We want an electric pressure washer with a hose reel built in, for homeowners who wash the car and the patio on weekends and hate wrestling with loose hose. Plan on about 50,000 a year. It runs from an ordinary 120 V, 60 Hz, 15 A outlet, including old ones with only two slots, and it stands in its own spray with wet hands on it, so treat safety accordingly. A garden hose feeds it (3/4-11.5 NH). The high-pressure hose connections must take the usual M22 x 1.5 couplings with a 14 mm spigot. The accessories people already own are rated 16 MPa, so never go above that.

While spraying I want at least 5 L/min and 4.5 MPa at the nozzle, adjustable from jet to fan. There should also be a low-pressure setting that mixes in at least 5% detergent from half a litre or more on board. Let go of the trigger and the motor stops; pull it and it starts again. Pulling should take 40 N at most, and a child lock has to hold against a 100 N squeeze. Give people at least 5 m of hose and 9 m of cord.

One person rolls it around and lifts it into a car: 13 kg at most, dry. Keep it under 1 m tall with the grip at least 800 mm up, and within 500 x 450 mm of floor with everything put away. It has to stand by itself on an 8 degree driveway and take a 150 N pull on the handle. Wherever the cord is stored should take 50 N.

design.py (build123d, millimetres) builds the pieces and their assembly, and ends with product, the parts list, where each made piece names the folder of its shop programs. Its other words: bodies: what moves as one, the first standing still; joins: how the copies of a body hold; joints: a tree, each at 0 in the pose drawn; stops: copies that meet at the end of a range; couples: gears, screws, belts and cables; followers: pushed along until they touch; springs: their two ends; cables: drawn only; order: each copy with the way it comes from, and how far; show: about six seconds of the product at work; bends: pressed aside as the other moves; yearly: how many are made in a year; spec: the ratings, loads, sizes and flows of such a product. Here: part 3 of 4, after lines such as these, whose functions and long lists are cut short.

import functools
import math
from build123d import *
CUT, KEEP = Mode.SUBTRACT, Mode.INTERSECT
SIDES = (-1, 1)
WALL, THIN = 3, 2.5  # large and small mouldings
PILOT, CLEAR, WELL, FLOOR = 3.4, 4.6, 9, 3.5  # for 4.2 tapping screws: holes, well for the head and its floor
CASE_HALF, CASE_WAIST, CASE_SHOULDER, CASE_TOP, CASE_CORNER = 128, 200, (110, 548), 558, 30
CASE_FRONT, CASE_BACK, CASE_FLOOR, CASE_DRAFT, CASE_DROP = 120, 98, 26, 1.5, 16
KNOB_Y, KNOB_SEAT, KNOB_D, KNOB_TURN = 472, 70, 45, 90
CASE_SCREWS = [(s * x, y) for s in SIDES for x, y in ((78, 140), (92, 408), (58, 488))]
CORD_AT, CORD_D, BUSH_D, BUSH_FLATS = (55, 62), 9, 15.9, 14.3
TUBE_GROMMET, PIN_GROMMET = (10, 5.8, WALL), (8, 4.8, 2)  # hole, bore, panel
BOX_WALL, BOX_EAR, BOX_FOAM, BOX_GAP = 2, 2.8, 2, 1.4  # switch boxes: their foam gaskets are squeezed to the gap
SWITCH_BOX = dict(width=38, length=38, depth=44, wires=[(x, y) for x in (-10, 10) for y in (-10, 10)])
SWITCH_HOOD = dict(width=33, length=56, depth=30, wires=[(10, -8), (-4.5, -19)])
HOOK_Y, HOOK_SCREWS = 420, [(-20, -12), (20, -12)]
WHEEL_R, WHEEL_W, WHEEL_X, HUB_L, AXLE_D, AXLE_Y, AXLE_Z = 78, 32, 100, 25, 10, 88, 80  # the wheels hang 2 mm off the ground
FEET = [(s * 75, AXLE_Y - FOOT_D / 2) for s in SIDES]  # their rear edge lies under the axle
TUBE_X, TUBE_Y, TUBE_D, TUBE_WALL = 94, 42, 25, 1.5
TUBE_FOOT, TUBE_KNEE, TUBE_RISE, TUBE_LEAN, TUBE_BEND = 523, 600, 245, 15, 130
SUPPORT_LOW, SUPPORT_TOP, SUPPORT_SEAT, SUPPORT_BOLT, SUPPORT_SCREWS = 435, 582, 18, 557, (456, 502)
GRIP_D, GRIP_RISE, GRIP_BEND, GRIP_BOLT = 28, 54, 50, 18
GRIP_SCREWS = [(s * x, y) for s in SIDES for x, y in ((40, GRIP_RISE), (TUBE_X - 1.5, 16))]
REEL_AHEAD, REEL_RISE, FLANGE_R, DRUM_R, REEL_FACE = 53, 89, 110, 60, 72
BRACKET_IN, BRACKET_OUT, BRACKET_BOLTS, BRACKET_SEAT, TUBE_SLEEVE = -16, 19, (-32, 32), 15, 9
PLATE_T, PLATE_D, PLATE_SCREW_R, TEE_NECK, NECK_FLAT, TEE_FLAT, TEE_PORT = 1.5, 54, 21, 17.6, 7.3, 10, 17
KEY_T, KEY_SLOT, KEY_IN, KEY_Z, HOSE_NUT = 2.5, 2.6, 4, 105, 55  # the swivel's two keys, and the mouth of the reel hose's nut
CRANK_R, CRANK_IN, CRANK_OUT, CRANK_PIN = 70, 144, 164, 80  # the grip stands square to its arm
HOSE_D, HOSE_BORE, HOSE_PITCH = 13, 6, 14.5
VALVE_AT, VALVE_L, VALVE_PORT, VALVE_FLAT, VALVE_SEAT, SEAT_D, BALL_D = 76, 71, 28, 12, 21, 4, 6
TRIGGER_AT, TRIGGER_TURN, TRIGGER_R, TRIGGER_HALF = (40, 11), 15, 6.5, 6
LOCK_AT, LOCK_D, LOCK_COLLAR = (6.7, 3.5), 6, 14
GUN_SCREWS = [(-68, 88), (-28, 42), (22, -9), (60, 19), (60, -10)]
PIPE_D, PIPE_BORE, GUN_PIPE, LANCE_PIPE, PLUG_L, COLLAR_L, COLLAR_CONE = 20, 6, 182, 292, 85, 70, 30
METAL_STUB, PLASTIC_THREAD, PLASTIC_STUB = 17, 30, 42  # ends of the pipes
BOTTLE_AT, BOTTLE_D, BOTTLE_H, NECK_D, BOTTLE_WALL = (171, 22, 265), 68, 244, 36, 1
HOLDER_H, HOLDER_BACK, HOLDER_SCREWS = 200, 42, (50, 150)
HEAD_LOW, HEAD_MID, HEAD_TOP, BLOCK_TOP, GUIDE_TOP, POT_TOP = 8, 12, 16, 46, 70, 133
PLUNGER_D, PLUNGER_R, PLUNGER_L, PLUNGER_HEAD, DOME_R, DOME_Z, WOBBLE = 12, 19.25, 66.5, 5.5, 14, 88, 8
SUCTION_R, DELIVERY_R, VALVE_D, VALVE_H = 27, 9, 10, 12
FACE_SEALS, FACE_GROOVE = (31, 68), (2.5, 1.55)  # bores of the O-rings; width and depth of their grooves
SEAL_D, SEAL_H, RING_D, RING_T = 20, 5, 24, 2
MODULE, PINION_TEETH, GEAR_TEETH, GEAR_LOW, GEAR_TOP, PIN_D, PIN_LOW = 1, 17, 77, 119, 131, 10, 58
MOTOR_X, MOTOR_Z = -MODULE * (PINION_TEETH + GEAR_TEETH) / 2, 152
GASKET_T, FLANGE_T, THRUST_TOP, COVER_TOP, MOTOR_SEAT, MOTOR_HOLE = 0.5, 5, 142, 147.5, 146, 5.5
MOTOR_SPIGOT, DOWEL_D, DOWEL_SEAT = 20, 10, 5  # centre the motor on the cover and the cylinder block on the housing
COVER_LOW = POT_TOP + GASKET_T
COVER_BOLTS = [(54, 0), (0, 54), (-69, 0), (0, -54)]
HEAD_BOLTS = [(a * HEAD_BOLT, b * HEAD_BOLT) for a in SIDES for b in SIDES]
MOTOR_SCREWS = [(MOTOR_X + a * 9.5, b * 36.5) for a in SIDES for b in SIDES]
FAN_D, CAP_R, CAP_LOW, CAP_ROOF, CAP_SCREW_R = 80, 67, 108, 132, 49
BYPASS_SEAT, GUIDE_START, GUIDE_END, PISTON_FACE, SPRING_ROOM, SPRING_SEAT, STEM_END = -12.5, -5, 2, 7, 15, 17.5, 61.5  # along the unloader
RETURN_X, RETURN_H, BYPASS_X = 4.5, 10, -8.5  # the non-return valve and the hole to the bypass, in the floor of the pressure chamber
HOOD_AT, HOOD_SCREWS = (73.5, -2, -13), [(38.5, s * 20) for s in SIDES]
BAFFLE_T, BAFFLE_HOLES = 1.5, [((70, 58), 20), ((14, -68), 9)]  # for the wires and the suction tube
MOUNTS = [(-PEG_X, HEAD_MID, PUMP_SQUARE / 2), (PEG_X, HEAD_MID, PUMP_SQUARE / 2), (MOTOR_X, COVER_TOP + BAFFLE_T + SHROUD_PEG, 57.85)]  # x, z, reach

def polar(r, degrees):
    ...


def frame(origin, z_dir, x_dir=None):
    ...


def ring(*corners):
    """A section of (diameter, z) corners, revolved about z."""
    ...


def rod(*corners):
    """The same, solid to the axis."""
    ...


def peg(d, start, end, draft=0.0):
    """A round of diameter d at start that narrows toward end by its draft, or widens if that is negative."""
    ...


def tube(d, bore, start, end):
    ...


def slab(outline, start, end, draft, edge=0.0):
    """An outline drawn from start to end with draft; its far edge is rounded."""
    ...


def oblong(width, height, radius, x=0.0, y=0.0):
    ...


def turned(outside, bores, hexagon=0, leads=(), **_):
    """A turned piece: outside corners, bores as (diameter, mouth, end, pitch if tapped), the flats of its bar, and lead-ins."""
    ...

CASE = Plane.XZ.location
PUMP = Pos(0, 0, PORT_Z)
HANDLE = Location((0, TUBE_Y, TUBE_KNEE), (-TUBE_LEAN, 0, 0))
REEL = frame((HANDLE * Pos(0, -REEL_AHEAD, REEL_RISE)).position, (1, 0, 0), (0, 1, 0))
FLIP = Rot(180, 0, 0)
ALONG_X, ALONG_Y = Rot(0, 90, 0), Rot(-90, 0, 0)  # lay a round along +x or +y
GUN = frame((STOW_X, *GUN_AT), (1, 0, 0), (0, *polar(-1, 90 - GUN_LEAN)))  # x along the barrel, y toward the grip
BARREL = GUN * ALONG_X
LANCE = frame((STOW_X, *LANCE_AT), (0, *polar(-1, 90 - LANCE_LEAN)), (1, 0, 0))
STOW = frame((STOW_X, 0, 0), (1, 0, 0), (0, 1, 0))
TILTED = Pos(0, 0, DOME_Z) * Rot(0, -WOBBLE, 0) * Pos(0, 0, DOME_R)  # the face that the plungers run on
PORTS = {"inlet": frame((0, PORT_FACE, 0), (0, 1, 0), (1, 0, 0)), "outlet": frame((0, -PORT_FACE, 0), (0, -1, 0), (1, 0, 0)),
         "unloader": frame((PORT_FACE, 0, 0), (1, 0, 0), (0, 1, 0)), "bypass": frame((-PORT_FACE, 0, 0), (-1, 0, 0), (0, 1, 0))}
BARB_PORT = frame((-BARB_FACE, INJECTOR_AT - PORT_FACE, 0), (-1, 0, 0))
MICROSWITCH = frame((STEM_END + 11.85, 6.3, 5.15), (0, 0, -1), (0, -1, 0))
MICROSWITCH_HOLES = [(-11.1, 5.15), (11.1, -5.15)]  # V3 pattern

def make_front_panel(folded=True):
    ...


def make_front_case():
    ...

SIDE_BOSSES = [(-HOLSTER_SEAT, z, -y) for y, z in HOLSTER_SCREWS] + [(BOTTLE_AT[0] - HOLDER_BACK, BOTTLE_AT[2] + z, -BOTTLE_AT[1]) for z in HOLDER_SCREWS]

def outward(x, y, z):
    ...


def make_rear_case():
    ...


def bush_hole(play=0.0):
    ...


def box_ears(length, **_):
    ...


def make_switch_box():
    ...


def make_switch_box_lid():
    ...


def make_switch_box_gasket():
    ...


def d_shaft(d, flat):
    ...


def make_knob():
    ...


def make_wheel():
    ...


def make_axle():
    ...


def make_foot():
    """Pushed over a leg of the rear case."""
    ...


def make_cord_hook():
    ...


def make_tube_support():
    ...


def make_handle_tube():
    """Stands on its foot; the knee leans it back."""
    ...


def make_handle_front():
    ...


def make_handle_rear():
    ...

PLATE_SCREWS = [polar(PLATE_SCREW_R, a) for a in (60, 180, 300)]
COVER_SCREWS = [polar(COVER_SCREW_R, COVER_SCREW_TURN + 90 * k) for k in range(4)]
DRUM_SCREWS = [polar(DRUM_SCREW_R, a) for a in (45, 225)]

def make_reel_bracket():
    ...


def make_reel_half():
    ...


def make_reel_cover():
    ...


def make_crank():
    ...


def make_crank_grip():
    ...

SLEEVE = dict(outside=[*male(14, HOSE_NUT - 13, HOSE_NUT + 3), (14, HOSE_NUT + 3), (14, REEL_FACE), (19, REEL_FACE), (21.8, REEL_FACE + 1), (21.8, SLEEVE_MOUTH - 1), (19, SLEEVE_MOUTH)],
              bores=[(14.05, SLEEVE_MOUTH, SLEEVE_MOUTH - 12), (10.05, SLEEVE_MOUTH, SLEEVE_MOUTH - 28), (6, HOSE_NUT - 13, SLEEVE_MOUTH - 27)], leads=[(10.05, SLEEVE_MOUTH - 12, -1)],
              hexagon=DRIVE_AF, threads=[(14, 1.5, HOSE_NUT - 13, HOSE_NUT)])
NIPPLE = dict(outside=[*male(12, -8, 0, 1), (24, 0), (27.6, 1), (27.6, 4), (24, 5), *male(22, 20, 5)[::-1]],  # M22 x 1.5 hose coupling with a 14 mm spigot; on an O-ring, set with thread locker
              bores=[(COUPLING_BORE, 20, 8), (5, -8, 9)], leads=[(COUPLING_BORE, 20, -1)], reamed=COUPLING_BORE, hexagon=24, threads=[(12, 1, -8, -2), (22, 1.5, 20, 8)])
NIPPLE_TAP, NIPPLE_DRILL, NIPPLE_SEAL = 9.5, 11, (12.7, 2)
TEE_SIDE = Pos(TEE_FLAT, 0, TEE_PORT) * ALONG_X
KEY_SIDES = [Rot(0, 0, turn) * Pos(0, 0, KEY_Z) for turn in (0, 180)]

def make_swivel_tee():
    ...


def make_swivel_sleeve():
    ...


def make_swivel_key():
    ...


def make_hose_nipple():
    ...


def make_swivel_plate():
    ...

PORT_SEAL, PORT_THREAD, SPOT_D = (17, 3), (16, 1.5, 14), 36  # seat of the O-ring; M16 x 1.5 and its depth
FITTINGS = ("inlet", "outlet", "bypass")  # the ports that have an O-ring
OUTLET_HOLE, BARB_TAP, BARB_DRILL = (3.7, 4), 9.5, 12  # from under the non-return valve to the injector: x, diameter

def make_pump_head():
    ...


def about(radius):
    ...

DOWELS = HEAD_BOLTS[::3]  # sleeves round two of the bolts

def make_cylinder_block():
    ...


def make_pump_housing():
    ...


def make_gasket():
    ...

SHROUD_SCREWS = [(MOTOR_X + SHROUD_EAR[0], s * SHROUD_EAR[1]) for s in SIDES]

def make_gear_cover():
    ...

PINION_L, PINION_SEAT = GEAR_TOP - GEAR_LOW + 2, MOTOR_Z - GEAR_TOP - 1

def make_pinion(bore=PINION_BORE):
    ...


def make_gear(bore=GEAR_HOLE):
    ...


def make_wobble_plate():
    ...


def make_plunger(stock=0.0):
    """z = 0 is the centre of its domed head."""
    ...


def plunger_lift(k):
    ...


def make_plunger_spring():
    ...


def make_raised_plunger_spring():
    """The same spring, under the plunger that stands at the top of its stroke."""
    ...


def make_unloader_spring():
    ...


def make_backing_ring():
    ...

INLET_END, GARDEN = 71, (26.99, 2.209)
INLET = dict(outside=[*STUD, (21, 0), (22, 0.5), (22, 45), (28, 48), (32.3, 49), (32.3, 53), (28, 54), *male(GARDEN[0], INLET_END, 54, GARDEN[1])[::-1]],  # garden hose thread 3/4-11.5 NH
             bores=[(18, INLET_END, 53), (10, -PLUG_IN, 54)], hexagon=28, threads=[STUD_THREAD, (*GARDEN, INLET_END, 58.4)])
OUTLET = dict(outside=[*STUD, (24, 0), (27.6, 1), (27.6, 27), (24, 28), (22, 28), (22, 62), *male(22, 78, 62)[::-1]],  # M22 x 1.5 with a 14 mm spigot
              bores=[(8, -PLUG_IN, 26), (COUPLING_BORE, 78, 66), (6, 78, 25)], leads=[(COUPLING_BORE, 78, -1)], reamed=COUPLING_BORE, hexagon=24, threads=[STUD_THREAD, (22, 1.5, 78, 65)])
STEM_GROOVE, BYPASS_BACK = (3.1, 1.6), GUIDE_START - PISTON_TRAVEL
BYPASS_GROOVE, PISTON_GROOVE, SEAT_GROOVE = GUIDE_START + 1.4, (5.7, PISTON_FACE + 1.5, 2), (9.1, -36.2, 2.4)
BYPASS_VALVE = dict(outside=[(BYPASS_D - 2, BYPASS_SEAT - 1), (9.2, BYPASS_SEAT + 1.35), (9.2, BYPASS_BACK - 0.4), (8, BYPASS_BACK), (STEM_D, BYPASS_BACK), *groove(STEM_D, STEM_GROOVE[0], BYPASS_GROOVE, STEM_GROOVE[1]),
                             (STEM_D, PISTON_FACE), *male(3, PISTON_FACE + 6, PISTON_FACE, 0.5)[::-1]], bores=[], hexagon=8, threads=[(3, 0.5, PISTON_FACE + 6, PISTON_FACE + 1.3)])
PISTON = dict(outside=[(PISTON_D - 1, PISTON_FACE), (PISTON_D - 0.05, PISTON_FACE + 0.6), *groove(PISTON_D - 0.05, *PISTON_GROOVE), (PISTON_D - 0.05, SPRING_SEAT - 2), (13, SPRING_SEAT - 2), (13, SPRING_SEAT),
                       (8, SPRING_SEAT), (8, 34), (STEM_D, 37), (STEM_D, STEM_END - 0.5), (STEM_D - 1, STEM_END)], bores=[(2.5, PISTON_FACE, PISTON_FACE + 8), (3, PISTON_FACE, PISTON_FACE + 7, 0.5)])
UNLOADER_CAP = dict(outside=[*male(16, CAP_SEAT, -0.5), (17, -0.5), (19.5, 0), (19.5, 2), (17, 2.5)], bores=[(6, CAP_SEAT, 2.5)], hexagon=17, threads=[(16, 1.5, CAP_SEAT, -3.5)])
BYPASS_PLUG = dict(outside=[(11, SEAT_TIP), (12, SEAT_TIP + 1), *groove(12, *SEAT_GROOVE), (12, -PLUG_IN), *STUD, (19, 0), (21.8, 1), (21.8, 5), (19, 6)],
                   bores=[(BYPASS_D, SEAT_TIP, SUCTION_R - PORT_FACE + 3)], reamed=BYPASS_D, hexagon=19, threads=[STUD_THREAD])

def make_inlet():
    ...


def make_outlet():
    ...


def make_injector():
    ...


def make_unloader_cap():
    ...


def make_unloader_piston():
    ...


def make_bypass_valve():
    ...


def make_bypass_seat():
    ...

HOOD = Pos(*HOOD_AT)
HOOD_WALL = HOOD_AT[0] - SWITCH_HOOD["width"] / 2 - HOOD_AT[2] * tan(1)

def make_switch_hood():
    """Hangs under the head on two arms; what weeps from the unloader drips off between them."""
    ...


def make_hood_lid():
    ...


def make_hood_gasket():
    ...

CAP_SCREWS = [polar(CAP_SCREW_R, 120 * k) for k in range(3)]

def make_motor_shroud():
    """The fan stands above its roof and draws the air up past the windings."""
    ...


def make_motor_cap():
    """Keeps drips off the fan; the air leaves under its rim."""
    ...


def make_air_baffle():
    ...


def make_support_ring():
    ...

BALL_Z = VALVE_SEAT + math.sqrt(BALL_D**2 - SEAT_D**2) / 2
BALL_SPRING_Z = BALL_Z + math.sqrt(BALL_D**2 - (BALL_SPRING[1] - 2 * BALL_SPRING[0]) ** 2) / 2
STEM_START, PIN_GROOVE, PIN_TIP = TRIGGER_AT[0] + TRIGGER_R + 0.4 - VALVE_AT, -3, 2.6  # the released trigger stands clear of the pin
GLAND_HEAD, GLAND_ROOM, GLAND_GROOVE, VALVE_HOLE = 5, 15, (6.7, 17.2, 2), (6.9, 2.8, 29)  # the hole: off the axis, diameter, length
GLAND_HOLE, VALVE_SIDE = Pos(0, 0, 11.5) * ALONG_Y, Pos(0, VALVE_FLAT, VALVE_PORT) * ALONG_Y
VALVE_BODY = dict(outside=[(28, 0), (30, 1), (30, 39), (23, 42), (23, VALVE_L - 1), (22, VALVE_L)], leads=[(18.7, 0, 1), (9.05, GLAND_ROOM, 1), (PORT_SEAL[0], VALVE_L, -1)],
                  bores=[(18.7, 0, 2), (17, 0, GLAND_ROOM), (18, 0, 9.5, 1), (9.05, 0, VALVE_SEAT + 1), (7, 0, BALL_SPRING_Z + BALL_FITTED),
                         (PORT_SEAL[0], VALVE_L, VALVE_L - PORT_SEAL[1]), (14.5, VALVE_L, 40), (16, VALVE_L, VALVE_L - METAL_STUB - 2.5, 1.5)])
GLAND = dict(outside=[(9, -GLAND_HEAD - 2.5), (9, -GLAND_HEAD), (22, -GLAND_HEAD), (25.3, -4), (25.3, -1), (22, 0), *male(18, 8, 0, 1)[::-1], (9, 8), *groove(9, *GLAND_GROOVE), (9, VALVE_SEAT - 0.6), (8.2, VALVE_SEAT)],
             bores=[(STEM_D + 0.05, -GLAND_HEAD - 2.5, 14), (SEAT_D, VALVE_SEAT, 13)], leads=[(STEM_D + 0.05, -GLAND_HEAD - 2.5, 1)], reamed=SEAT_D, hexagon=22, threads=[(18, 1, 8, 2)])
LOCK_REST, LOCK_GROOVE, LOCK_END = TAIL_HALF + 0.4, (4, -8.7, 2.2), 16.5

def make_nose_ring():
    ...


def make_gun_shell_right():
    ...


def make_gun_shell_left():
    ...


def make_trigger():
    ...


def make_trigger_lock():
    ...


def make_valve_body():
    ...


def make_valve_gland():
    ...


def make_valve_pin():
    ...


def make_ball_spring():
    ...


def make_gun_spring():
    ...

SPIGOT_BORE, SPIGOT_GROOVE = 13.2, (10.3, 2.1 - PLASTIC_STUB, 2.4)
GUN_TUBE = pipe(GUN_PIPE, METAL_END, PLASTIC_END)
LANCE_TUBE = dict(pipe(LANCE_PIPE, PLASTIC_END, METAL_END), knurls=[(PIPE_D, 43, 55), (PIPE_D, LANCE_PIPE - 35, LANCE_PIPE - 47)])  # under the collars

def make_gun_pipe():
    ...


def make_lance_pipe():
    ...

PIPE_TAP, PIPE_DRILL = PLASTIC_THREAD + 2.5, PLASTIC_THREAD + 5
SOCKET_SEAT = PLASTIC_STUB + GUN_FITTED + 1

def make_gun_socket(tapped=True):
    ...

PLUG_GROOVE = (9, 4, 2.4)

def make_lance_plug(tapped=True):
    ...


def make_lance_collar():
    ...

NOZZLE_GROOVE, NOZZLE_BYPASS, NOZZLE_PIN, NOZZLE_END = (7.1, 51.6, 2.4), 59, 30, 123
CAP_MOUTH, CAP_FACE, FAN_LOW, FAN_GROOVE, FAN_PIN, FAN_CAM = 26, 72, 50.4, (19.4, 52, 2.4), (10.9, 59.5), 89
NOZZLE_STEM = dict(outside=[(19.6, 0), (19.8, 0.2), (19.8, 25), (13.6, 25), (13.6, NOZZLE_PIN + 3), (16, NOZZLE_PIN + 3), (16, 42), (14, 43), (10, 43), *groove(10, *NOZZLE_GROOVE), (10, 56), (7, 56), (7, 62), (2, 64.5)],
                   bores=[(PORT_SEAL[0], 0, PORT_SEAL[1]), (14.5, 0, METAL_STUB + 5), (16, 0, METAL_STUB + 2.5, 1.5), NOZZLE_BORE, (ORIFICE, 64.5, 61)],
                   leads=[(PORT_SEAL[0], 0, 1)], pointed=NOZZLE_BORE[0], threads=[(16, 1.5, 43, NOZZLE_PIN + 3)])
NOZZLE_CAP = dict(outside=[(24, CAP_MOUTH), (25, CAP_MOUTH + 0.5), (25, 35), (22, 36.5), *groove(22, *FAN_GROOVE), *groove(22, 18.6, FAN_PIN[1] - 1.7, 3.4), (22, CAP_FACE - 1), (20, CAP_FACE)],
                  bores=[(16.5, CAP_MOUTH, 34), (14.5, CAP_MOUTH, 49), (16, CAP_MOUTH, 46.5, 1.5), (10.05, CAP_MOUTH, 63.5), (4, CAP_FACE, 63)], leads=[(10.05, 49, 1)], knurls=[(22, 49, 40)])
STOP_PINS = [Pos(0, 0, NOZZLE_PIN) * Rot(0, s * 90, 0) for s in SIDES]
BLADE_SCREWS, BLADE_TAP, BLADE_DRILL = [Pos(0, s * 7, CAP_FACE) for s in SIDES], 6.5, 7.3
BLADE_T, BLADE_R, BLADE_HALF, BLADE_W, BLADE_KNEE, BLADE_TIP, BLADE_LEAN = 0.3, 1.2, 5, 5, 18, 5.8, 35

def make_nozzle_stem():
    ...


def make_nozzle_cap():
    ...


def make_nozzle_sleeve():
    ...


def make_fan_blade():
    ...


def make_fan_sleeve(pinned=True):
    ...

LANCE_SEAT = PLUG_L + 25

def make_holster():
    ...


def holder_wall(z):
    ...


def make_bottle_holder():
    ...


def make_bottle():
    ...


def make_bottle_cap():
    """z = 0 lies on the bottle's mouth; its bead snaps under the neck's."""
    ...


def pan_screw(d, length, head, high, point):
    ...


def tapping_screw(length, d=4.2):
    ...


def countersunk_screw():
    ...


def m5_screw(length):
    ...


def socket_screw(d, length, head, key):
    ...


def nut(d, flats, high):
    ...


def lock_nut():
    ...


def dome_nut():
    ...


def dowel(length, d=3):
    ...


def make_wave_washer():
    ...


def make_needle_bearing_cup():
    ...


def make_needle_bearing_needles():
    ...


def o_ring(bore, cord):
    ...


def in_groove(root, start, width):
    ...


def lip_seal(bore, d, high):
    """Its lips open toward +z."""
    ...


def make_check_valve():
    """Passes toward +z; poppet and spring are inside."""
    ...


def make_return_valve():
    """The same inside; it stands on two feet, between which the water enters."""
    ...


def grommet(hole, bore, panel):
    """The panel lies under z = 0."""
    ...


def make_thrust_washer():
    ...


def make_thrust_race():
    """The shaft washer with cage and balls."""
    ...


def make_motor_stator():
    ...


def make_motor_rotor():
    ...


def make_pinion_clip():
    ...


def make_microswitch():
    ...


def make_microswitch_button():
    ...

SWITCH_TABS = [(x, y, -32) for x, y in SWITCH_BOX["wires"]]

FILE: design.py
def make_main_switch():
    with BuildPart() as switch:
        add([slab(oblong(32, 32, 4), -24 - BOX_WALL, -BOX_WALL, 0), peg(10, -BOX_WALL, 9)])
        add(peg(6.05, -10, 9), mode=CUT)
        with Locations(*[(x, y, z + 2.5) for x, y, z in SWITCH_TABS]):
            Box(6.3, 0.8, 8)
    return switch.part


def make_switch_shaft():
    with BuildPart() as shaft:
        add([peg(6, -9.9, 9.5), slab(d_shaft(6, 1.5), 9.5, 18.4, 0)])
    return shaft.part


def make_cord_bush():
    with BuildPart() as bush:
        add([slab(bush_hole(0.03), -10, 0, 0), rod((BUSH_D + 3, 0), (BUSH_D + 3, 5.5), (BUSH_D - 1, 8)), rod((BUSH_D - 1, -9), (BUSH_D + 1, -WALL - 0.1))])
        add(peg(CORD_D, -11, 9), mode=CUT)
    return bush.part


def make_mains_plug():
    """NEMA 1-15 blades on a ground-fault block; the cord enters at z = 0."""
    with BuildPart() as plug:
        for z, width, depth in ((0, 13, 13), (-8, 18, 17), (-24, 42, 36), (-62, 52, 44), (-102, 44, 36)):
            with BuildSketch(Plane.XY.offset(z)):
                RectangleRounded(width, depth, depth / 3)
        loft(ruled=True)
        with Locations((-6.35, 0, -109), (6.35, 0, -109)):
            Box(1.5, 6.35, 17)
        with Locations(Pos(0, 0, -52) * Rot(90, 0, 0), Pos(0, 0, -74) * Rot(90, 0, 0)):  # test and reset
            add(peg(10, 0, 23))
    return plug.part

def make_axle_cap():
    return ring((AXLE_D - 0.09, 0), (19.5, 0), (19.5, 2.6), (15, 5.8), (7, 7.4), (0, 7.4), (0, 6.9), (7, 6.9), (14.4, 5.4), (18.6, 2.4), (18.6, 0.5), (AXLE_D - 0.09, 0.5))


def make_inlet_filter():
    with BuildPart() as sieve:
        add(ring((13, 1), (23, 1), (23, 0), (18.09, 0), (18.09, -2), (14, -2), (8, -14), (0, -14), (0, -13), (7, -13)))
        with Locations((0, 0, -9)):
            with PolarLocations(5, 4):  # mesh windows
                Box(8, 3.5, 7, mode=CUT)
    return sieve.part


def make_detergent_barb():
    return turned([(6, -9), (6, 0), (11.4, 0), (11.4, 6), (4.4, 6), (4.4, 9), (5.4, 9), (4, 17)], [(2, -9, 17)], 10)


def make_hose_connector():
    """Garden hose thread 3/4-11.5 NH, female; z = 0 is the tip of the inlet."""
    return ring((GARDEN[0], -11), (33, -11), (33, 5), (22, 7), (22, 10), (25, 10), (25, 12), (15, 12), (15, 1), (GARDEN[0], 1))


def make_connector_nut():
    """Swivels, and takes the male end of the garden hose."""
    with BuildPart() as swivel:
        add(ring((22.2, 7.5), (32, 7.5), (34, 9), (34, 25), (33, 26), (GARDEN[0], 26), (GARDEN[0], 10), (22.2, 10)))
        with PolarLocations(18.2, 12):
            add(peg(4, 7, 26), mode=CUT)
    return swivel.part


TAIL_END, TAIL_GRIP = 56, 16


def make_coupling_nut():
    """M22 x 1.5; z = 0 is the tip of the nipple."""
    with BuildPart() as coupling:
        add(ring((22, -10), (29, -10), (31, -8), (31, 6), (24, 13), (14, 13), (14, 3), (22, 3)))
        with PolarLocations(16.6, 10):
            add(peg(4, -10, 10), mode=CUT)
    return coupling.part


def make_coupling_tail():
    return turned([(13.9, -10), (13.9, 0), (19, 0), (19, 3), (13.9, 3), (13.9, 14), (16, 14), (16, TAIL_END)], [(5, -10, TAIL_END), (HOSE_D, TAIL_END, TAIL_END - TAIL_GRIP)])


HOSE_END_L = 37


def make_hose_nut():
    """M14 x 1.5 on the swivel's sleeve; a spanner reaches it through the drum's notch."""
    return turned([(19, 0), (21.8, 1), (21.8, 16), (19, 17)], [(14, 0, 15), (9.2, 0, 17)], 19)


def make_hose_end():
    return turned([(12.4, 13), (12.4, 15), (9, 15), (9, 18), (16, 18), (16, HOSE_END_L)], [(5, 13, HOSE_END_L), (HOSE_D, HOSE_END_L, HOSE_END_L - TAIL_GRIP)])


def hose(start, points, end):
    """A hose between the seats of two ferrules, whose z points along it."""
    ends = [[(seat * Pos(0, 0, z)).position for z in range(0, TAIL_GRIP + 10, 6)] for seat in (start, end)]
    path = Edge.make_spline([*ends[0], *map(Vector, points), *ends[1][::-1]], [start.z_axis.direction, -end.z_axis.direction], scale=False)
    section, count = Face(Wire.make_circle(HOSE_D / 2), [Wire.make_circle(HOSE_BORE / 2)]), math.ceil(path.length / 400)
    runs = [path.trim(k / count, (k + 1) / count) for k in range(count)]
    first, *rest = [Solid.sweep(frame(run @ 0, run % 0) * section, run) for run in runs]
    return first.fuse(*rest, tol=0.01, glue=True)


TAIL_SEAT = Pos(0, 0, TAIL_END - TAIL_GRIP)
HOSE_START = Pos(0, 0, -HOSE_NUT)  # on the reel
REEL_COUPLING = frame((-12, -112, 8), (-0.75, 0.35, 0.56))
TEE_AT = frame((REEL * Pos(0, 0, -TUBE_X - BRACKET_OUT - PLATE_T)).position, (-1, 0, 0), (0, 0, -1))
TEE_NIPPLE = TEE_AT * TEE_SIDE
LINK_COUPLINGS = [TEE_NIPPLE * Pos(0, 0, 20), frame((80, 116, 28), (0, 0, 1))]


def make_reel_hose():
    """6.1 m with its ends, in two layers."""
    first, second, steps = DRUM_R + HOSE_D / 2 + 0.2, DRUM_R + 1.5 * HOSE_D + 0.6, 12
    points = [(*polar(r, a), z) for r, a, z in ((5, -90, 7), (19, -66, 24), (40, -36, 38), (58, -8, 44), (66.5, 17, 44.5))]
    points += [(*polar(first, 45 + 30 * k), 42.5 - HOSE_PITCH * k / steps) for k in range(1, 75)]
    points += [(*polar(first + (second - first) * k / 4, 105 + 30 * k), -47) for k in range(1, 4)]
    points += [(*polar(second, 225 + 30 * k), -47 + (HOSE_PITCH + 1.3) * k / steps) for k in range(70)]
    points += [(*polar(second + 6, 170), 46)]
    return hose(HOSE_START * Pos(0, 0, HOSE_END_L - TAIL_GRIP), points, REEL_COUPLING * TAIL_SEAT)


def make_link_hose():
    return hose(LINK_COUPLINGS[0] * TAIL_SEAT, [(-129, 24, 565), (-124, 66, 505), (-95, 108, 462), (-30, 114, 434), (35, 115, 431), (72, 116, 400), (80, 116, 340), (80, 116, 220)], LINK_COUPLINGS[1] * TAIL_SEAT)


# ---------------------------------------------------------------- where things sit
MOTOR = PUMP * frame((MOTOR_X, 0, MOTOR_Z), (0, 0, -1), (0, 1, 0))
PISTON_AT, UNLOADER = PUMP * ALONG_X, PUMP * PORTS["unloader"]
INLET_AT, OUTLET_AT = PUMP * PORTS["inlet"], PUMP * PORTS["outlet"]
BYPASS, BARB = PUMP * PORTS["bypass"], PUMP * BARB_PORT
SHROUD = PUMP * Pos(MOTOR_X, 0, COVER_TOP + BAFFLE_T)
NEEDLE_BEARINGS = [PUMP * Pos(0, 0, z) for z in (112, 123.5)]
TOP_THRUST = PUMP * Pos(0, 0, THRUST_TOP) * FLIP
SWITCH = CASE * Pos(0, KNOB_Y, KNOB_SEAT - WALL)
BOX = SWITCH * Pos(0, 0, -SWITCH_BOX["depth"])
BOXES = [(BOX, SWITCH_BOX), (PUMP * HOOD, SWITCH_HOOD)]
ROOF = Pos(0, -TUBE_GROMMET[0] / 2, CASE_TOP - 0.2)
HOOK = frame((0, CASE_BACK, HOOK_Y), (0, 1, 0), (-1, 0, 0))
BUSH = CASE * Pos(*CORD_AT, -CASE_BACK) * FLIP
GRIP = HANDLE * Pos(0, 0, TUBE_RISE)
GRIP_FRONT, GRIP_REAR = GRIP * Rot(90, 0, 0), GRIP * Rot(90, 0, 0) * Rot(0, 180, 0)
BRACKETS = [HANDLE * frame((s * TUBE_X, -REEL_AHEAD, REEL_RISE), (s, 0, 0), (0, -1, 0)) for s in SIDES]
REEL_SIDES = [REEL * FLIP, REEL]
WHEELS = [frame((s * WHEEL_X, AXLE_Y, AXLE_Z), (s, 0, 0)) for s in SIDES]
VALVE = BARREL * Pos(0, 0, VALVE_AT)
GUN_NIPPLE = VALVE * VALVE_SIDE
SOCKET, NOZZLE = VALVE * Pos(0, 0, VALVE_L + GUN_PIPE), LANCE * Pos(0, 0, PLUG_L + LANCE_PIPE)
HOLDER = Pos(*BOTTLE_AT)
BOTTLE = HOLDER * Pos(0, 0, THIN)

PLUG = Location((-154, 132, 234), (0, 5, 35))

BOLTS_30 = [GRIP * Pos(s * TUBE_X, -TUBE_D / 2, -GRIP_BOLT) * Rot(90, 0, 0) for s in SIDES]
BOLTS_35 = [b * Pos(-REEL_AHEAD, y, BRACKET_SEAT) for b in BRACKETS for y in BRACKET_BOLTS]
BOLTS_40 = [Pos(s * TUBE_X, TUBE_Y - 17, SUPPORT_BOLT) * Rot(90, 0, 0) for s in SIDES]

if __name__ == "__main__":
    short, long, m5_nut = tapping_screw(13), tapping_screw(25), lock_nut()
    stem_ring, port_ring, swivel_ring = o_ring(3.1, 1.2), o_ring(13.6, 2), o_ring(7.1, 1.8)
    washer, nipple, collar, plunger, valve, mount = tube(18, 6.4, 0, 1.6), make_hose_nipple(), make_lance_collar(), make_plunger(), make_check_valve(), make_support_ring()
    wheel, support, upright, bracket, reel_half, reel_cover = make_wheel(), make_tube_support(), make_handle_tube(), make_reel_bracket(), make_reel_half(), make_reel_cover()
    thrust_race, couplings = make_thrust_race(), [*LINK_COUPLINGS, REEL * REEL_COUPLING]
    assembly = Compound(children=[
        CASE * make_rear_case(),  # Rear case-1
        CASE * make_front_case(),  # Front case-1
        CASE * make_front_panel(),  # Front panel-1
        *[CASE * Pos(x, y, -FLOOR) * FLIP * long for x, y in CASE_SCREWS],  # Case screw
        SWITCH * make_main_switch(),  # Main switch-1
        SWITCH * make_switch_shaft(),  # Switch shaft-1
        SWITCH * Pos(0, 0, WALL) * nut(10, 14, 2),  # Switch nut-1
        BOX * make_switch_box(),  # Switch box-1
        BOX * Pos(0, 0, -BOX_GAP - 0.3) * make_switch_box_gasket(),  # Switch box gasket-1
        BOX * make_switch_box_lid(),  # Switch box lid-1
        *[at * Pos(x, y, -BOX_GAP - THIN) * FLIP * tapping_screw(13, 2.9) for at, box in BOXES for x, y in box_ears(**box)],  # Lid screw
        ROOF * grommet(*TUBE_GROMMET),  # Tube grommet-1
        SWITCH * Pos(0, 0, WALL + 1) * make_knob(),  # Knob-1
        BUSH * make_cord_bush(),  # Cord bush-1
        PLUG * make_mains_plug(),  # Mains plug-1
        HOOK * make_cord_hook(),  # Cord hook-1
        *[HOOK * Pos(x, y, 3.5) * short for x, y in HOOK_SCREWS],  # Hook screw
        Pos(0, AXLE_Y, AXLE_Z) * ALONG_X * make_axle(),  # Axle-1
        *[Pos(x, y) * make_foot() for x, y in FEET],  # Foot
        *[at * wheel for at in WHEELS],  # Wheel
        *[at * Pos(0, 0, HUB_L + 0.3) * make_axle_cap() for at in WHEELS],  # Axle cap
        *[Pos(s * TUBE_X, TUBE_Y) * support for s in SIDES],  # Tube support
        *[Pos(s * TUBE_X, TUBE_Y - SUPPORT_SEAT + FLOOR, z) * ALONG_Y * long for s in SIDES for z in SUPPORT_SCREWS],  # Support screw
        *[Pos(s * TUBE_X, TUBE_Y, TUBE_FOOT) * upright for s in SIDES],  # Handle tube
        *[at * m5_screw(40) for at in BOLTS_40],  # Support bolt
        *[at * Pos(0, 0, -34) * FLIP * m5_nut for at in BOLTS_40],  # Support nut
        GRIP_FRONT * make_handle_front(),  # Handle front-1
        GRIP_REAR * make_handle_rear(),  # Handle rear-1
        *[GRIP_REAR * Pos(x, y, FLOOR) * short for x, y in GRIP_SCREWS],  # Handle screw
        *[at * m5_screw(30) for at in BOLTS_30],  # Handle bolt
        *[at * Pos(0, 0, -TUBE_D) * FLIP * dome_nut() for at in BOLTS_30],  # Handle nut
        *[at * m5_screw(35) for at in BOLTS_35],  # Tube bolt
        *[at * Pos(0, 0, -BRACKET_SEAT - TUBE_D / 2) * FLIP * tube(15, 5.3, 0, 1.2) for at in BOLTS_35],  # Tube washer
        *[at * Pos(0, 0, -BRACKET_SEAT - TUBE_D / 2 - 1.2) * FLIP * m5_nut for at in BOLTS_35],  # Tube nut
        *[at * bracket for at in BRACKETS],  # Reel bracket
        *[at * reel_half for at in REEL_SIDES],  # Reel half
        *[at * Pos(x, y, WALL) * short for at in REEL_SIDES for x, y in DRUM_SCREWS],  # Drum screw
        *[at * reel_cover for at in REEL_SIDES],  # Reel cover
        *[at * Pos(x, y, REEL_FACE - 0.1) * countersunk_screw() for at in REEL_SIDES for x, y in COVER_SCREWS],  # Cover screw
        *[at * Pos(0, 0, REEL_FACE) * make_wave_washer() for at in REEL_SIDES],  # Wave washer
        REEL * make_crank(),  # Crank-1
        REEL * Pos(CRANK_R, 0, CRANK_OUT + 0.2) * make_crank_grip(),  # Crank grip-1
        *[REEL * at * washer for at in (Pos(0, 0, REEL_FACE - THIN) * FLIP, Pos(CRANK_R, 0, CRANK_OUT + CRANK_PIN))],  # Crank washer
        *[REEL * at * Pos(0, 0, 1.6) * short for at in (Pos(0, 0, REEL_FACE - THIN) * FLIP, Pos(CRANK_R, 0, CRANK_OUT + CRANK_PIN))],  # Crank screw
        TEE_AT * make_swivel_tee(),  # Swivel tee-1
        *[TEE_AT * Pos(0, 0, z) * swivel_ring for z in (-23.3, -18.3)],  # Swivel ring
        REEL_SIDES[0] * make_swivel_sleeve(),  # Swivel sleeve-1
        *[REEL_SIDES[0] * at * Pos(0, 0, 0.05) * make_swivel_key() for at in KEY_SIDES],  # Swivel key
        BRACKETS[0] * Pos(0, 0, BRACKET_OUT) * make_swivel_plate(),  # Swivel plate-1
        *[BRACKETS[0] * Pos(x, y, BRACKET_OUT + PLATE_T) * short for x, y in PLATE_SCREWS],  # Plate screw
        *[at * nipple for at in (TEE_NIPPLE, GUN_NIPPLE)],  # Hose nipple
        *[at * Pos(0, 0, -1.1) * o_ring(10, 1.5) for at in (TEE_NIPPLE, GUN_NIPPLE)],  # Nipple ring
        REEL * HOSE_START * make_hose_nut(),  # Hose nut-1
        REEL * HOSE_START * make_hose_end(),  # Hose end-1
        REEL * make_reel_hose(),  # Reel hose-1
        make_link_hose(),  # Link hose-1
        *[at * make_coupling_nut() for at in couplings],  # Coupling nut
        *[at * make_coupling_tail() for at in couplings],  # Coupling tail
        PUMP * make_pump_housing(),  # Pump housing-1
        PUMP * make_cylinder_block(),  # Cylinder block-1
        *[PUMP * Pos(x, y, BLOCK_TOP) * tube(DOWEL_D, 8.3, -4.5, 4.5) for x, y in DOWELS],  # Dowel sleeve
        PUMP * make_pump_head(),  # Pump head-1
        PUMP * Pos(RETURN_X, 0, HEAD_TOP) * FLIP * make_return_valve(),  # Non-return valve-1
        *[PUMP * Pos(x, y, HEAD_LOW) * FLIP * socket_screw(8, 55, 13, 6) for x, y in HEAD_BOLTS],  # Head bolt
        PUMP * Pos(0, 0, HEAD_TOP - FACE_GROOVE[1] / 2) * o_ring(FACE_SEALS[0] + 0.5, 2),  # Chamber ring-1
        PUMP * Pos(0, 0, HEAD_TOP - FACE_GROOVE[1] / 2) * o_ring(FACE_SEALS[1] + 0.5, 2),  # Gallery ring-1
        *[PUMP * at * Pos(0, 0, HEAD_TOP) * valve for at in about(SUCTION_R)],  # Suction valve
        *[PUMP * at * Pos(0, 0, HEAD_TOP + VALVE_H) * FLIP * valve for at in about(DELIVERY_R)],  # Delivery valve
        *[PUMP * at * Pos(0, 0, BLOCK_TOP) * FLIP * lip_seal(PLUNGER_D, SEAL_D, SEAL_H) for at in about(PLUNGER_R)],  # Water seal
        *[PUMP * at * Pos(0, 0, BLOCK_TOP) * make_backing_ring() for at in about(PLUNGER_R)],  # Backing ring
        *[PUMP * at * Pos(0, 0, BLOCK_TOP + RING_T) * lip_seal(PLUNGER_D, SEAL_D, SEAL_H) for at in about(PLUNGER_R)],  # Oil seal
        *[PUMP * at * Pos(0, 0, DOME_Z + plunger_lift(k)) * plunger for k, at in enumerate(about(PLUNGER_R))],  # Plunger
        PUMP * about(PLUNGER_R)[0] * Pos(0, 0, GUIDE_TOP) * make_raised_plunger_spring(),  # Raised plunger spring-1
        *[PUMP * at * Pos(0, 0, GUIDE_TOP) * make_plunger_spring() for at in about(PLUNGER_R)[1:]],  # Plunger spring
        PUMP * Pos(0, 0, PIN_LOW) * rod((PIN_D - 1, 0), (PIN_D, 1.5), (PIN_D, 93.5), (PIN_D - 1, 95)),  # Gear pin-1
        PUMP * make_wobble_plate(),  # Wobble plate-1
        PUMP * Pos(0, 0, GEAR_LOW) * make_gear(),  # Gear-1
        *[at * make_needle_bearing_cup() for at in NEEDLE_BEARINGS],  # Needle cup
        *[at * make_needle_bearing_needles() for at in NEEDLE_BEARINGS],  # Needle cage
        PUMP * TILTED * thrust_race,  # Wobble race-1
        PUMP * TILTED * make_thrust_washer(),  # Wobble washer-1
        TOP_THRUST * thrust_race,  # Thrust race-1
        TOP_THRUST * make_thrust_washer(),  # Thrust washer-1
        PUMP * Pos(0, 0, POT_TOP) * make_gasket(),  # Gasket-1
        PUMP * make_gear_cover(),  # Gear cover-1
        *[PUMP * Pos(x, y, POT_TOP - FLANGE_T) * FLIP * socket_screw(6, 16, 10, 5) for x, y in COVER_BOLTS],  # Cover bolt
        PUMP * Pos(MOTOR_X, 0, COVER_LOW + 7) * FLIP * lip_seal(10, 22, 7),  # Shaft seal-1
        MOTOR * make_motor_stator(),  # Motor stator-1
        MOTOR * make_motor_rotor(),  # Motor rotor-1
        MOTOR * Pos(0, 0, PINION_SEAT) * make_pinion(),  # Pinion-1
        MOTOR * Pos(0, 0, PINION_SEAT + PINION_L + 0.03) * make_pinion_clip(),  # Pinion clip-1
        *[PUMP * Pos(x, y, MOTOR_SEAT) * FLIP * tube(9, 5.2, 0, 1) for x, y in MOTOR_SCREWS],  # Sealing ring
        *[PUMP * Pos(x, y, MOTOR_SEAT - 1) * FLIP * socket_screw(5, 14, 8.5, 4) for x, y in MOTOR_SCREWS],  # Motor screw
        PUMP * Pos(0, 0, COVER_TOP) * make_air_baffle(),  # Air baffle-1
        SHROUD * make_motor_shroud(),  # Motor shroud-1
        SHROUD * make_motor_cap(),  # Motor cap-1
        *[SHROUD * Pos(x, y, CAP_ROOF + THIN) * short for x, y in CAP_SCREWS],  # Motor cap screw
        *[PUMP * Pos(x, y, COVER_TOP + BAFFLE_T + WALL) * m5_screw(12) for x, y in SHROUD_SCREWS],  # Shroud screw
        *[PUMP * frame((x, way * reach, z), (0, way, 0)) * mount for way in SIDES for x, z, reach in MOUNTS],  # Support ring
        INLET_AT * make_inlet(),  # Inlet-1
        INLET_AT * Pos(0, 0, INLET_END) * make_inlet_filter(),  # Inlet filter-1
        INLET_AT * Pos(0, 0, INLET_END) * make_hose_connector(),  # Hose connector-1
        INLET_AT * Pos(0, 0, INLET_END) * make_connector_nut(),  # Connector nut-1
        OUTLET_AT * make_outlet(),  # Outlet-1
        OUTLET_AT * make_injector(),  # Injector-1
        BARB * tube(10, 6.2, 0, 1),  # Barb washer-1
        BARB * Pos(0, 0, 1) * make_detergent_barb(),  # Detergent barb-1
        *[PUMP * PORTS[name] * Pos(0, 0, -1.5) * port_ring for name in FITTINGS],  # Port ring
        PISTON_AT * make_unloader_piston(),  # Unloader piston-1
        PISTON_AT * in_groove(*PISTON_GROOVE) * o_ring(5.5, 1.5),  # Piston ring-1
        PISTON_AT * make_bypass_valve(),  # Bypass valve-1
        PISTON_AT * Pos(0, 0, BYPASS_GROOVE + STEM_GROOVE[1] / 2) * stem_ring,  # Stem ring-1
        PISTON_AT * Pos(0, 0, SPRING_SEAT) * make_unloader_spring(),  # Unloader spring-1
        UNLOADER * make_unloader_cap(),  # Unloader cap-1
        BYPASS * make_bypass_seat(),  # Bypass seat-1
        BYPASS * in_groove(*SEAT_GROOVE) * o_ring(9, 1.8),  # Seat ring-1
        PUMP * make_switch_hood(),  # Switch hood-1
        *[PUMP * Pos(x, y, HEAD_LOW - WALL) * FLIP * pan_screw(4, 10, 8, 3.1, 0.3) for x, y in HOOD_SCREWS],  # Hood screw
        PISTON_AT * Pos(0, 0, HOOD_WALL + BOX_WALL) * grommet(*PIN_GROMMET),  # Hood grommet-1
        PUMP * HOOD * Pos(0, 0, -BOX_GAP - 0.3) * make_hood_gasket(),  # Hood gasket-1
        PUMP * HOOD * make_hood_lid(),  # Hood lid-1
        PUMP * MICROSWITCH * make_microswitch(),  # Microswitch-1
        PUMP * MICROSWITCH * make_microswitch_button(),  # Microswitch button-1
        *[PUMP * MICROSWITCH * Pos(x, y, 10.3) * tapping_screw(19, 2.9) for x, y in MICROSWITCH_HOLES],  # Microswitch screw
        STOW * make_holster(),  # Holster-1
        *[CASE * outward(*at) * Pos(0, 0, WALL) * short for at in SIDE_BOSSES[:2]],  # Holster screw
        GUN * make_gun_shell_left(),  # Gun shell left-1
        GUN * make_gun_shell_right(),  # Gun shell right-1
        *[GUN * Pos(x, y, FLOOR) * short for x, y in GUN_SCREWS],  # Gun screw
        GUN * Pos(*TRIGGER_AT) * make_trigger(),  # Trigger-1
        GUN * Pos(*LOCK_AT) * make_trigger_lock(),  # Trigger lock-1

        GUN * Pos(*LOCK_AT, LOCK_GROOVE[1] + LOCK_GROOVE[2] / 2) * o_ring(4, 1.5),  # Lock ring-1

        VALVE * make_valve_body(),  # Valve body-1
        VALVE * make_valve_gland(),  # Valve gland-1
        VALVE * Pos(0, 0, 1.1) * o_ring(16, 1.5),  # Gland ring-1
        VALVE * in_groove(*GLAND_GROOVE) * o_ring(6.5, 1.5),  # Nose seal-1
        VALVE * make_valve_pin(),  # Valve pin-1
        VALVE * Pos(0, 0, PIN_GROOVE + STEM_GROOVE[1] / 2) * stem_ring,  # Pin ring-1
        VALVE * Pos(0, 0, BALL_Z) * Sphere(BALL_D / 2),  # Valve ball-1
        VALVE * Pos(0, 0, BALL_SPRING_Z) * make_ball_spring(),  # Ball spring-1
        VALVE * Pos(0, 0, VALVE_L) * make_gun_pipe(),  # Gun pipe-1
        *[at * port_ring for at in (VALVE * Pos(0, 0, VALVE_L - 1.5), NOZZLE * Pos(0, 0, 1.5))],  # Pipe ring
        *[at * in_groove(*SPIGOT_GROOVE) * o_ring(10, 1.8) for at in (SOCKET * FLIP, LANCE * Pos(0, 0, PLUG_L))],  # Spigot ring
        BARREL * make_nose_ring(),  # Nose ring-1
        SOCKET * make_gun_socket(),  # Gun socket-1
        SOCKET * Pos(0, 0, PLASTIC_STUB) * make_gun_spring(),  # Gun spring-1
        SOCKET * tube(13, 7, SOCKET_SEAT - 1, SOCKET_SEAT),  # Socket washer-1
        LANCE * make_lance_plug(),  # Lance plug-1
        LANCE * Pos(0, 0, PLUG_GROOVE[1] + PLUG_GROOVE[2] / 2) * o_ring(PLUG_GROOVE[0], 1.8),  # Plug ring-1
        LANCE * Pos(0, 0, PLUG_L) * make_lance_pipe(),  # Lance pipe-1
        *[at * collar for at in (LANCE * Pos(0, 0, LANCE_SEAT + COLLAR_CONE) * FLIP, NOZZLE * Pos(0, 0, 23 - COLLAR_L))],  # Lance collar
        NOZZLE * make_nozzle_stem(),  # Nozzle stem-1
        NOZZLE * Pos(0, 0, NOZZLE_GROOVE[1] + NOZZLE_GROOVE[2] / 2) * swivel_ring,  # Nozzle ring-1
        NOZZLE * make_nozzle_cap(),  # Nozzle cap-1
        *[NOZZLE * at * Pos(0, 0, 7) * dowel(8) for at in STOP_PINS],  # Stop pin
        NOZZLE * make_nozzle_sleeve(),  # Nozzle sleeve-1
        NOZZLE * Pos(0, 0, CAP_FACE) * make_fan_blade(),  # Fan blade-1
        *[NOZZLE * at * Pos(0, 0, BLADE_T) * pan_screw(3, 6, 5.6, 2.4, 0.2) for at in BLADE_SCREWS],  # Blade screw
        NOZZLE * Pos(0, 0, FAN_GROOVE[1] + FAN_GROOVE[2] / 2) * o_ring(19, 1.8),  # Fan ring-1
        NOZZLE * make_fan_sleeve(),  # Fan sleeve-1
        NOZZLE * Pos(FAN_PIN[0], -12, FAN_PIN[1]) * ALONG_Y * dowel(24, 3.08),  # Fan pin-1
        HOLDER * make_bottle_holder(),  # Bottle holder-1
        *[HOLDER * Pos(holder_wall(z) - HOLDER_BACK, 0, z) * ALONG_X * short for z in HOLDER_SCREWS],  # Holder screw
        BOTTLE * make_bottle(),  # Bottle-1
        BOTTLE * Pos(0, 0, BOTTLE_H) * make_bottle_cap(),  # Bottle cap-1
    ])


def made(material, finish, *names, **more):
    return {name: {"folder": name.lower().replace(" ", "_"), "material": material, "finish": finish, **more} for name in names}


def bought(what, *names, **more):
    return {name: {"bought": what, **more} for name in names}


def thread(outside, d, pitch, start, end, x=0, y=0):
    return {"male": outside, "d": d, "pitch": pitch, "from": [x, y, start], "to": [x, y, end]}


def threads(piece):
    return [thread(True, *t) for t in piece.get("threads", [])] + [thread(False, b[0], b[3], b[1], b[2]) for b in piece["bores"] if len(b) > 3]


def spot(place, *at):
    return list((place * Pos(*at) if at else place).position)


def way(place, sign=1):
    return list(place.z_axis.direction * sign)


def tapped(place, d, pitch, depth):
    return {"male": False, "d": d, "pitch": pitch, "from": spot(place), "to": spot(place, 0, 0, -depth)}


def copies(name, first, last=None):
    return [f"{name}-{k}" for k in (range(first, last + 1) if last else range(1, first + 1))]


def put(names, side=None, travel=40, **more):
    return {"put": [names] if isinstance(names, str) else names, **({"from": side, "travel": travel} if side else {}), **more}


def group(name, *steps):
    return {"group": name, "steps": list(steps)}


def ringed(name, part, seal, side):
    return group(name, put(part), put(seal, side))


def joint(name, kind, on, moves, place, span=None, **more):
    return {"name": name, "type": kind, "on": on, "moves": moves, "at": spot(place), "axis": way(place), **({"range": span} if span else {}), **more}


def stops(name, copy, ends):
    return [{"joint": name, "at": at, "between": [copy, other]} for at, other in ends.items()]


def coil(copy, place, length, fixed, moving):
    return {"copy": copy, "from": [fixed, spot(place)], "to": [moving, spot(place, 0, 0, length)]}


def cable(d, finish, *points):
    return {"d": d, "finish": finish, "through": [[body[0] if body else "frame", list(at), list(heading)] for at, heading, *body in points]}


UP, DOWN, LEFT, RIGHT, FRONT, BACK = [0, 0, 1], [0, 0, -1], [-1, 0, 0], [1, 0, 0], [0, -1, 0], [0, 1, 0]
BLACK, NYLON, BRASS, WROUGHT, STAINLESS = "#202022 plastic", "PA6-GF30", "brass C360", "aluminium 6061-T6", "stainless steel 304"
RUBBER = dict(material="rubber NBR", finish="black rubber")
CORD_IN, MOTOR_LEADS = spot(BUSH, 0, 0, -10), [spot(MOTOR, 0, s * 44, -96) for s in SIDES]
TABS = [spot(SWITCH, *at) for at in SWITCH_TABS]
BOX_WIRES, HOOD_WIRES = [[spot(at, x, y, -10) for x, y in box["wires"]] for at, box in BOXES]

product = {
    "name": "Electric pressure washer with hose reel",
    "yearly": 50000,
    "pieces": {
        **made("PP", "#5a5c60 plastic", "Front case"),
        **made("aluminium 5052-H32", "aluminium", "Front panel", set=True),
        **made("ASA", BLACK, "Knob"),
        **made("PP", BLACK, "Rear case", "Cord hook", "Wheel", "Reel half", "Reel cover", "Crank grip", "Holster", "Lance collar", "Nozzle sleeve", "Fan sleeve", "Bottle holder", "Bottle cap", "Nose ring"),
        **made(NYLON, BLACK, "Tube support", "Handle front", "Handle rear", "Reel bracket", "Crank", "Gun shell left", "Gun shell right", "Trigger"),
        **made(STAINLESS, "blackened steel", "Trigger lock"),
        **made(NYLON, BLACK, "Gun socket", threads=[thread(False, 16, 1.5, 0, PIPE_TAP)]),
        **made(NYLON, BLACK, "Lance plug", threads=[thread(False, 16, 1.5, PLUG_L, PLUG_L - PIPE_TAP)]),
        **made("PP V0", BLACK, "Motor shroud", "Motor cap", "Air baffle"),
        **made("PA6-GF30 V0", BLACK, "Switch hood", "Hood lid", "Switch box", "Switch box lid"),
        **made("foam", "black rubber", "Hood gasket", "Switch box gasket"),  # closed-cell EPDM
        **made("rubber NR", "black rubber", "Support ring", "Foot"),
        **made("HDPE", "white plastic", "Bottle"),
        **made("mild steel S235", "zinc steel", "Axle"),
        **made("aluminium 6063-T6", "aluminium", "Handle tube"),
        **made(STAINLESS, "stainless steel", "Swivel plate", "Swivel key"),
        **made(BRASS, "nickel", "Swivel tee", threads=[tapped(TEE_SIDE, 12, 1, NIPPLE_TAP)]),
        **made(BRASS, "brass", "Swivel sleeve", threads=threads(SLEEVE)),
        **made(BRASS, "nickel", "Hose nipple", threads=threads(NIPPLE)),
        **made(WROUGHT, "aluminium", "Inlet", threads=threads(INLET)),
        **made(WROUGHT, "aluminium", "Outlet", threads=threads(OUTLET)),
        **made(BRASS, "brass", "Unloader cap", threads=threads(UNLOADER_CAP)),
        **made(BRASS, "brass", "Injector"),
        **made(BRASS, "brass", "Bypass seat", threads=threads(BYPASS_PLUG)),
        **made("stainless steel 303", "stainless steel", "Bypass valve", threads=threads(BYPASS_VALVE)),
        **made(STAINLESS, "stainless steel", "Unloader piston", threads=threads(PISTON)),
        **made(BRASS, "brass", "Valve gland", threads=threads(GLAND)),
        **made(WROUGHT, "aluminium", "Valve body", threads=[*threads(VALVE_BODY), tapped(VALVE_SIDE, 12, 1, NIPPLE_TAP)]),
        **made("stainless steel 303", "stainless steel", "Nozzle stem", threads=threads(NOZZLE_STEM)),
        **made(BRASS, "brass", "Nozzle cap", threads=threads(NOZZLE_CAP)),
        **made(WROUGHT, "black paint", "Gun pipe", threads=threads(GUN_TUBE)),
        **made(WROUGHT, "black paint", "Lance pipe", threads=threads(LANCE_TUBE)),
        **made(WROUGHT, "aluminium", "Pump head", threads=[*[tapped(at, *PORT_THREAD) for at in PORTS.values()], tapped(BARB_PORT, 6, 1, BARB_TAP)]),
        **made(WROUGHT, "aluminium", "Cylinder block"),
        **made("aluminium A380", "aluminium", "Pump housing", "Gear cover"),
        **made("sintered steel", "steel", "Wobble plate", "Gear", "Pinion"),
        **made(STAINLESS, "stainless steel", "Valve pin", "Ball spring", "Gun spring"),
        **made("spring steel", "zinc steel", "Unloader spring"),
        **made("stainless spring steel 301", "stainless steel", "Backing ring"),
        **made("stainless spring steel 301", "stainless steel", "Fan blade", flexible=True),
        **made("spring steel", "steel", "Plunger spring", "Raised plunger spring"),
        **made("stainless steel 420", "stainless steel", "Plunger"),
        **made("card", "#8a7a5a paint", "Gasket"),
        **bought("TAPPING 4.2x25", "Case screw", "Support screw"),
        **bought("TAPPING 4.2x13", "Hook screw", "Handle screw", "Drum screw", "Crank screw", "Plate screw", "Holster screw", "Holder screw", "Gun screw", "Motor cap screw"),
        **bought("countersunk tapping screw ST4 x 13", "Cover screw", material="stainless steel", finish="zinc steel", threads=[thread(True, 4, -1.8, -2, -13)]),
        **bought("TAPPING 2.9x19", "Microswitch screw"),
        **bought("TAPPING 2.9x13", "Lid screw"),
        **bought("ISO7045 M4x10", "Hood screw"),
        **bought("ISO7045 M5x40", "Support bolt"),
        **bought("ISO7045 M5x35", "Tube bolt"),
        **bought("ISO7045 M5x30", "Handle bolt"),
        **bought("ISO7045 M5x12", "Shroud screw"),
        **bought("ISO7045 M3x6", "Blade screw"),
        **bought("ISO7040 M5", "Support nut", "Tube nut"),
        **bought("DIN1587 M5", "Handle nut"),
        **bought("ISO4762 M8x55", "Head bolt"),
        **bought("ISO4762 M5x14", "Motor screw"),
        **bought("ISO4762 M6x16", "Cover bolt"),
        **bought("ground dowel sleeve 10 x 8.3 x 9", "Dowel sleeve", material="stainless steel", finish="stainless steel"),
        **bought("BALL 6", "Valve ball", material="stainless steel 420", finish="stainless steel"),
        **bought("ISO2338 3x8", "Stop pin"),
        **bought("grooved pin ISO 8740 3 x 24, stainless", "Fan pin", material="stainless steel", finish="stainless steel"),
        **bought("DIN6799 7", "Pinion clip"),
        **bought(needles := "drawn cup needle bearing HK1010, 10 x 14 x 10", "Needle cup", material="case-hardened sheet steel", finish="bright steel"),
        **bought(needles, "Needle cage", material="bearing steel 100Cr6", finish="bright steel"),
        **bought("hardened and ground pin 10 h6 x 95", "Gear pin", material="bearing steel 100Cr6", finish="ground steel"),
        **bought("large washer DIN 9021 M6", "Crank washer", material="stainless steel", finish="blackened steel"),
        **bought("large washer DIN 9021 M5", "Tube washer", material="stainless steel", finish="stainless steel"),
        **bought("shim ring DIN 988 7 x 13 x 1, stainless", "Socket washer", material="stainless steel", finish="stainless steel"),
        **bought("flat sealing ring DIN 7603 5 x 9 x 1, copper, for M5", "Sealing ring", material="copper", finish="copper"),
        **bought("flat sealing ring DIN 7603 6 x 10 x 1, aluminium, for M6", "Barb washer", material="aluminium", finish="aluminium"),
        **bought("rubber grommet for a 10 mm hole, 10 x 6, 3 mm panel", "Tube grommet", material="rubber EPDM", finish="black rubber"),
        **bought("rubber grommet for an 8 mm hole, 8 x 5, 2 mm panel", "Hood grommet", material="rubber EPDM", finish="black rubber"),
        **bought("wave spring washer for bearing 6202, 34.6 x 29 x 0.4, 60 N", "Wave washer", material="stainless spring steel 301", finish="stainless steel", flexible=True),
        **bought("push-on axle cap 10 mm, domed, steel", "Axle cap", material="spring steel", finish="blackened steel"),
        **bought("ORING 3.1x1.2", "Stem ring", "Pin ring"),
        **bought("ORING 4x1.5", "Lock ring"),
        **bought("ORING 5.5x1.5", "Piston ring"),
        **bought("ORING 6.5x1.5", "Nose seal"),
        **bought("ORING 7.1x1.8", "Swivel ring", "Nozzle ring"),
        **bought("ORING 9x1.8", "Plug ring", "Seat ring"),
        **bought("ORING 10x1.5", "Nipple ring"),
        **bought("ORING 10x1.8", "Spigot ring"),
        **bought("ORING 13.6x2", "Port ring", "Pipe ring"),
        **bought("ORING 16x1.5", "Gland ring"),
        **bought("ORING 19x1.8", "Fan ring"),
        **bought("ORING 31.5x2", "Chamber ring"),
        **bought("ORING 68.5x2", "Gallery ring"),
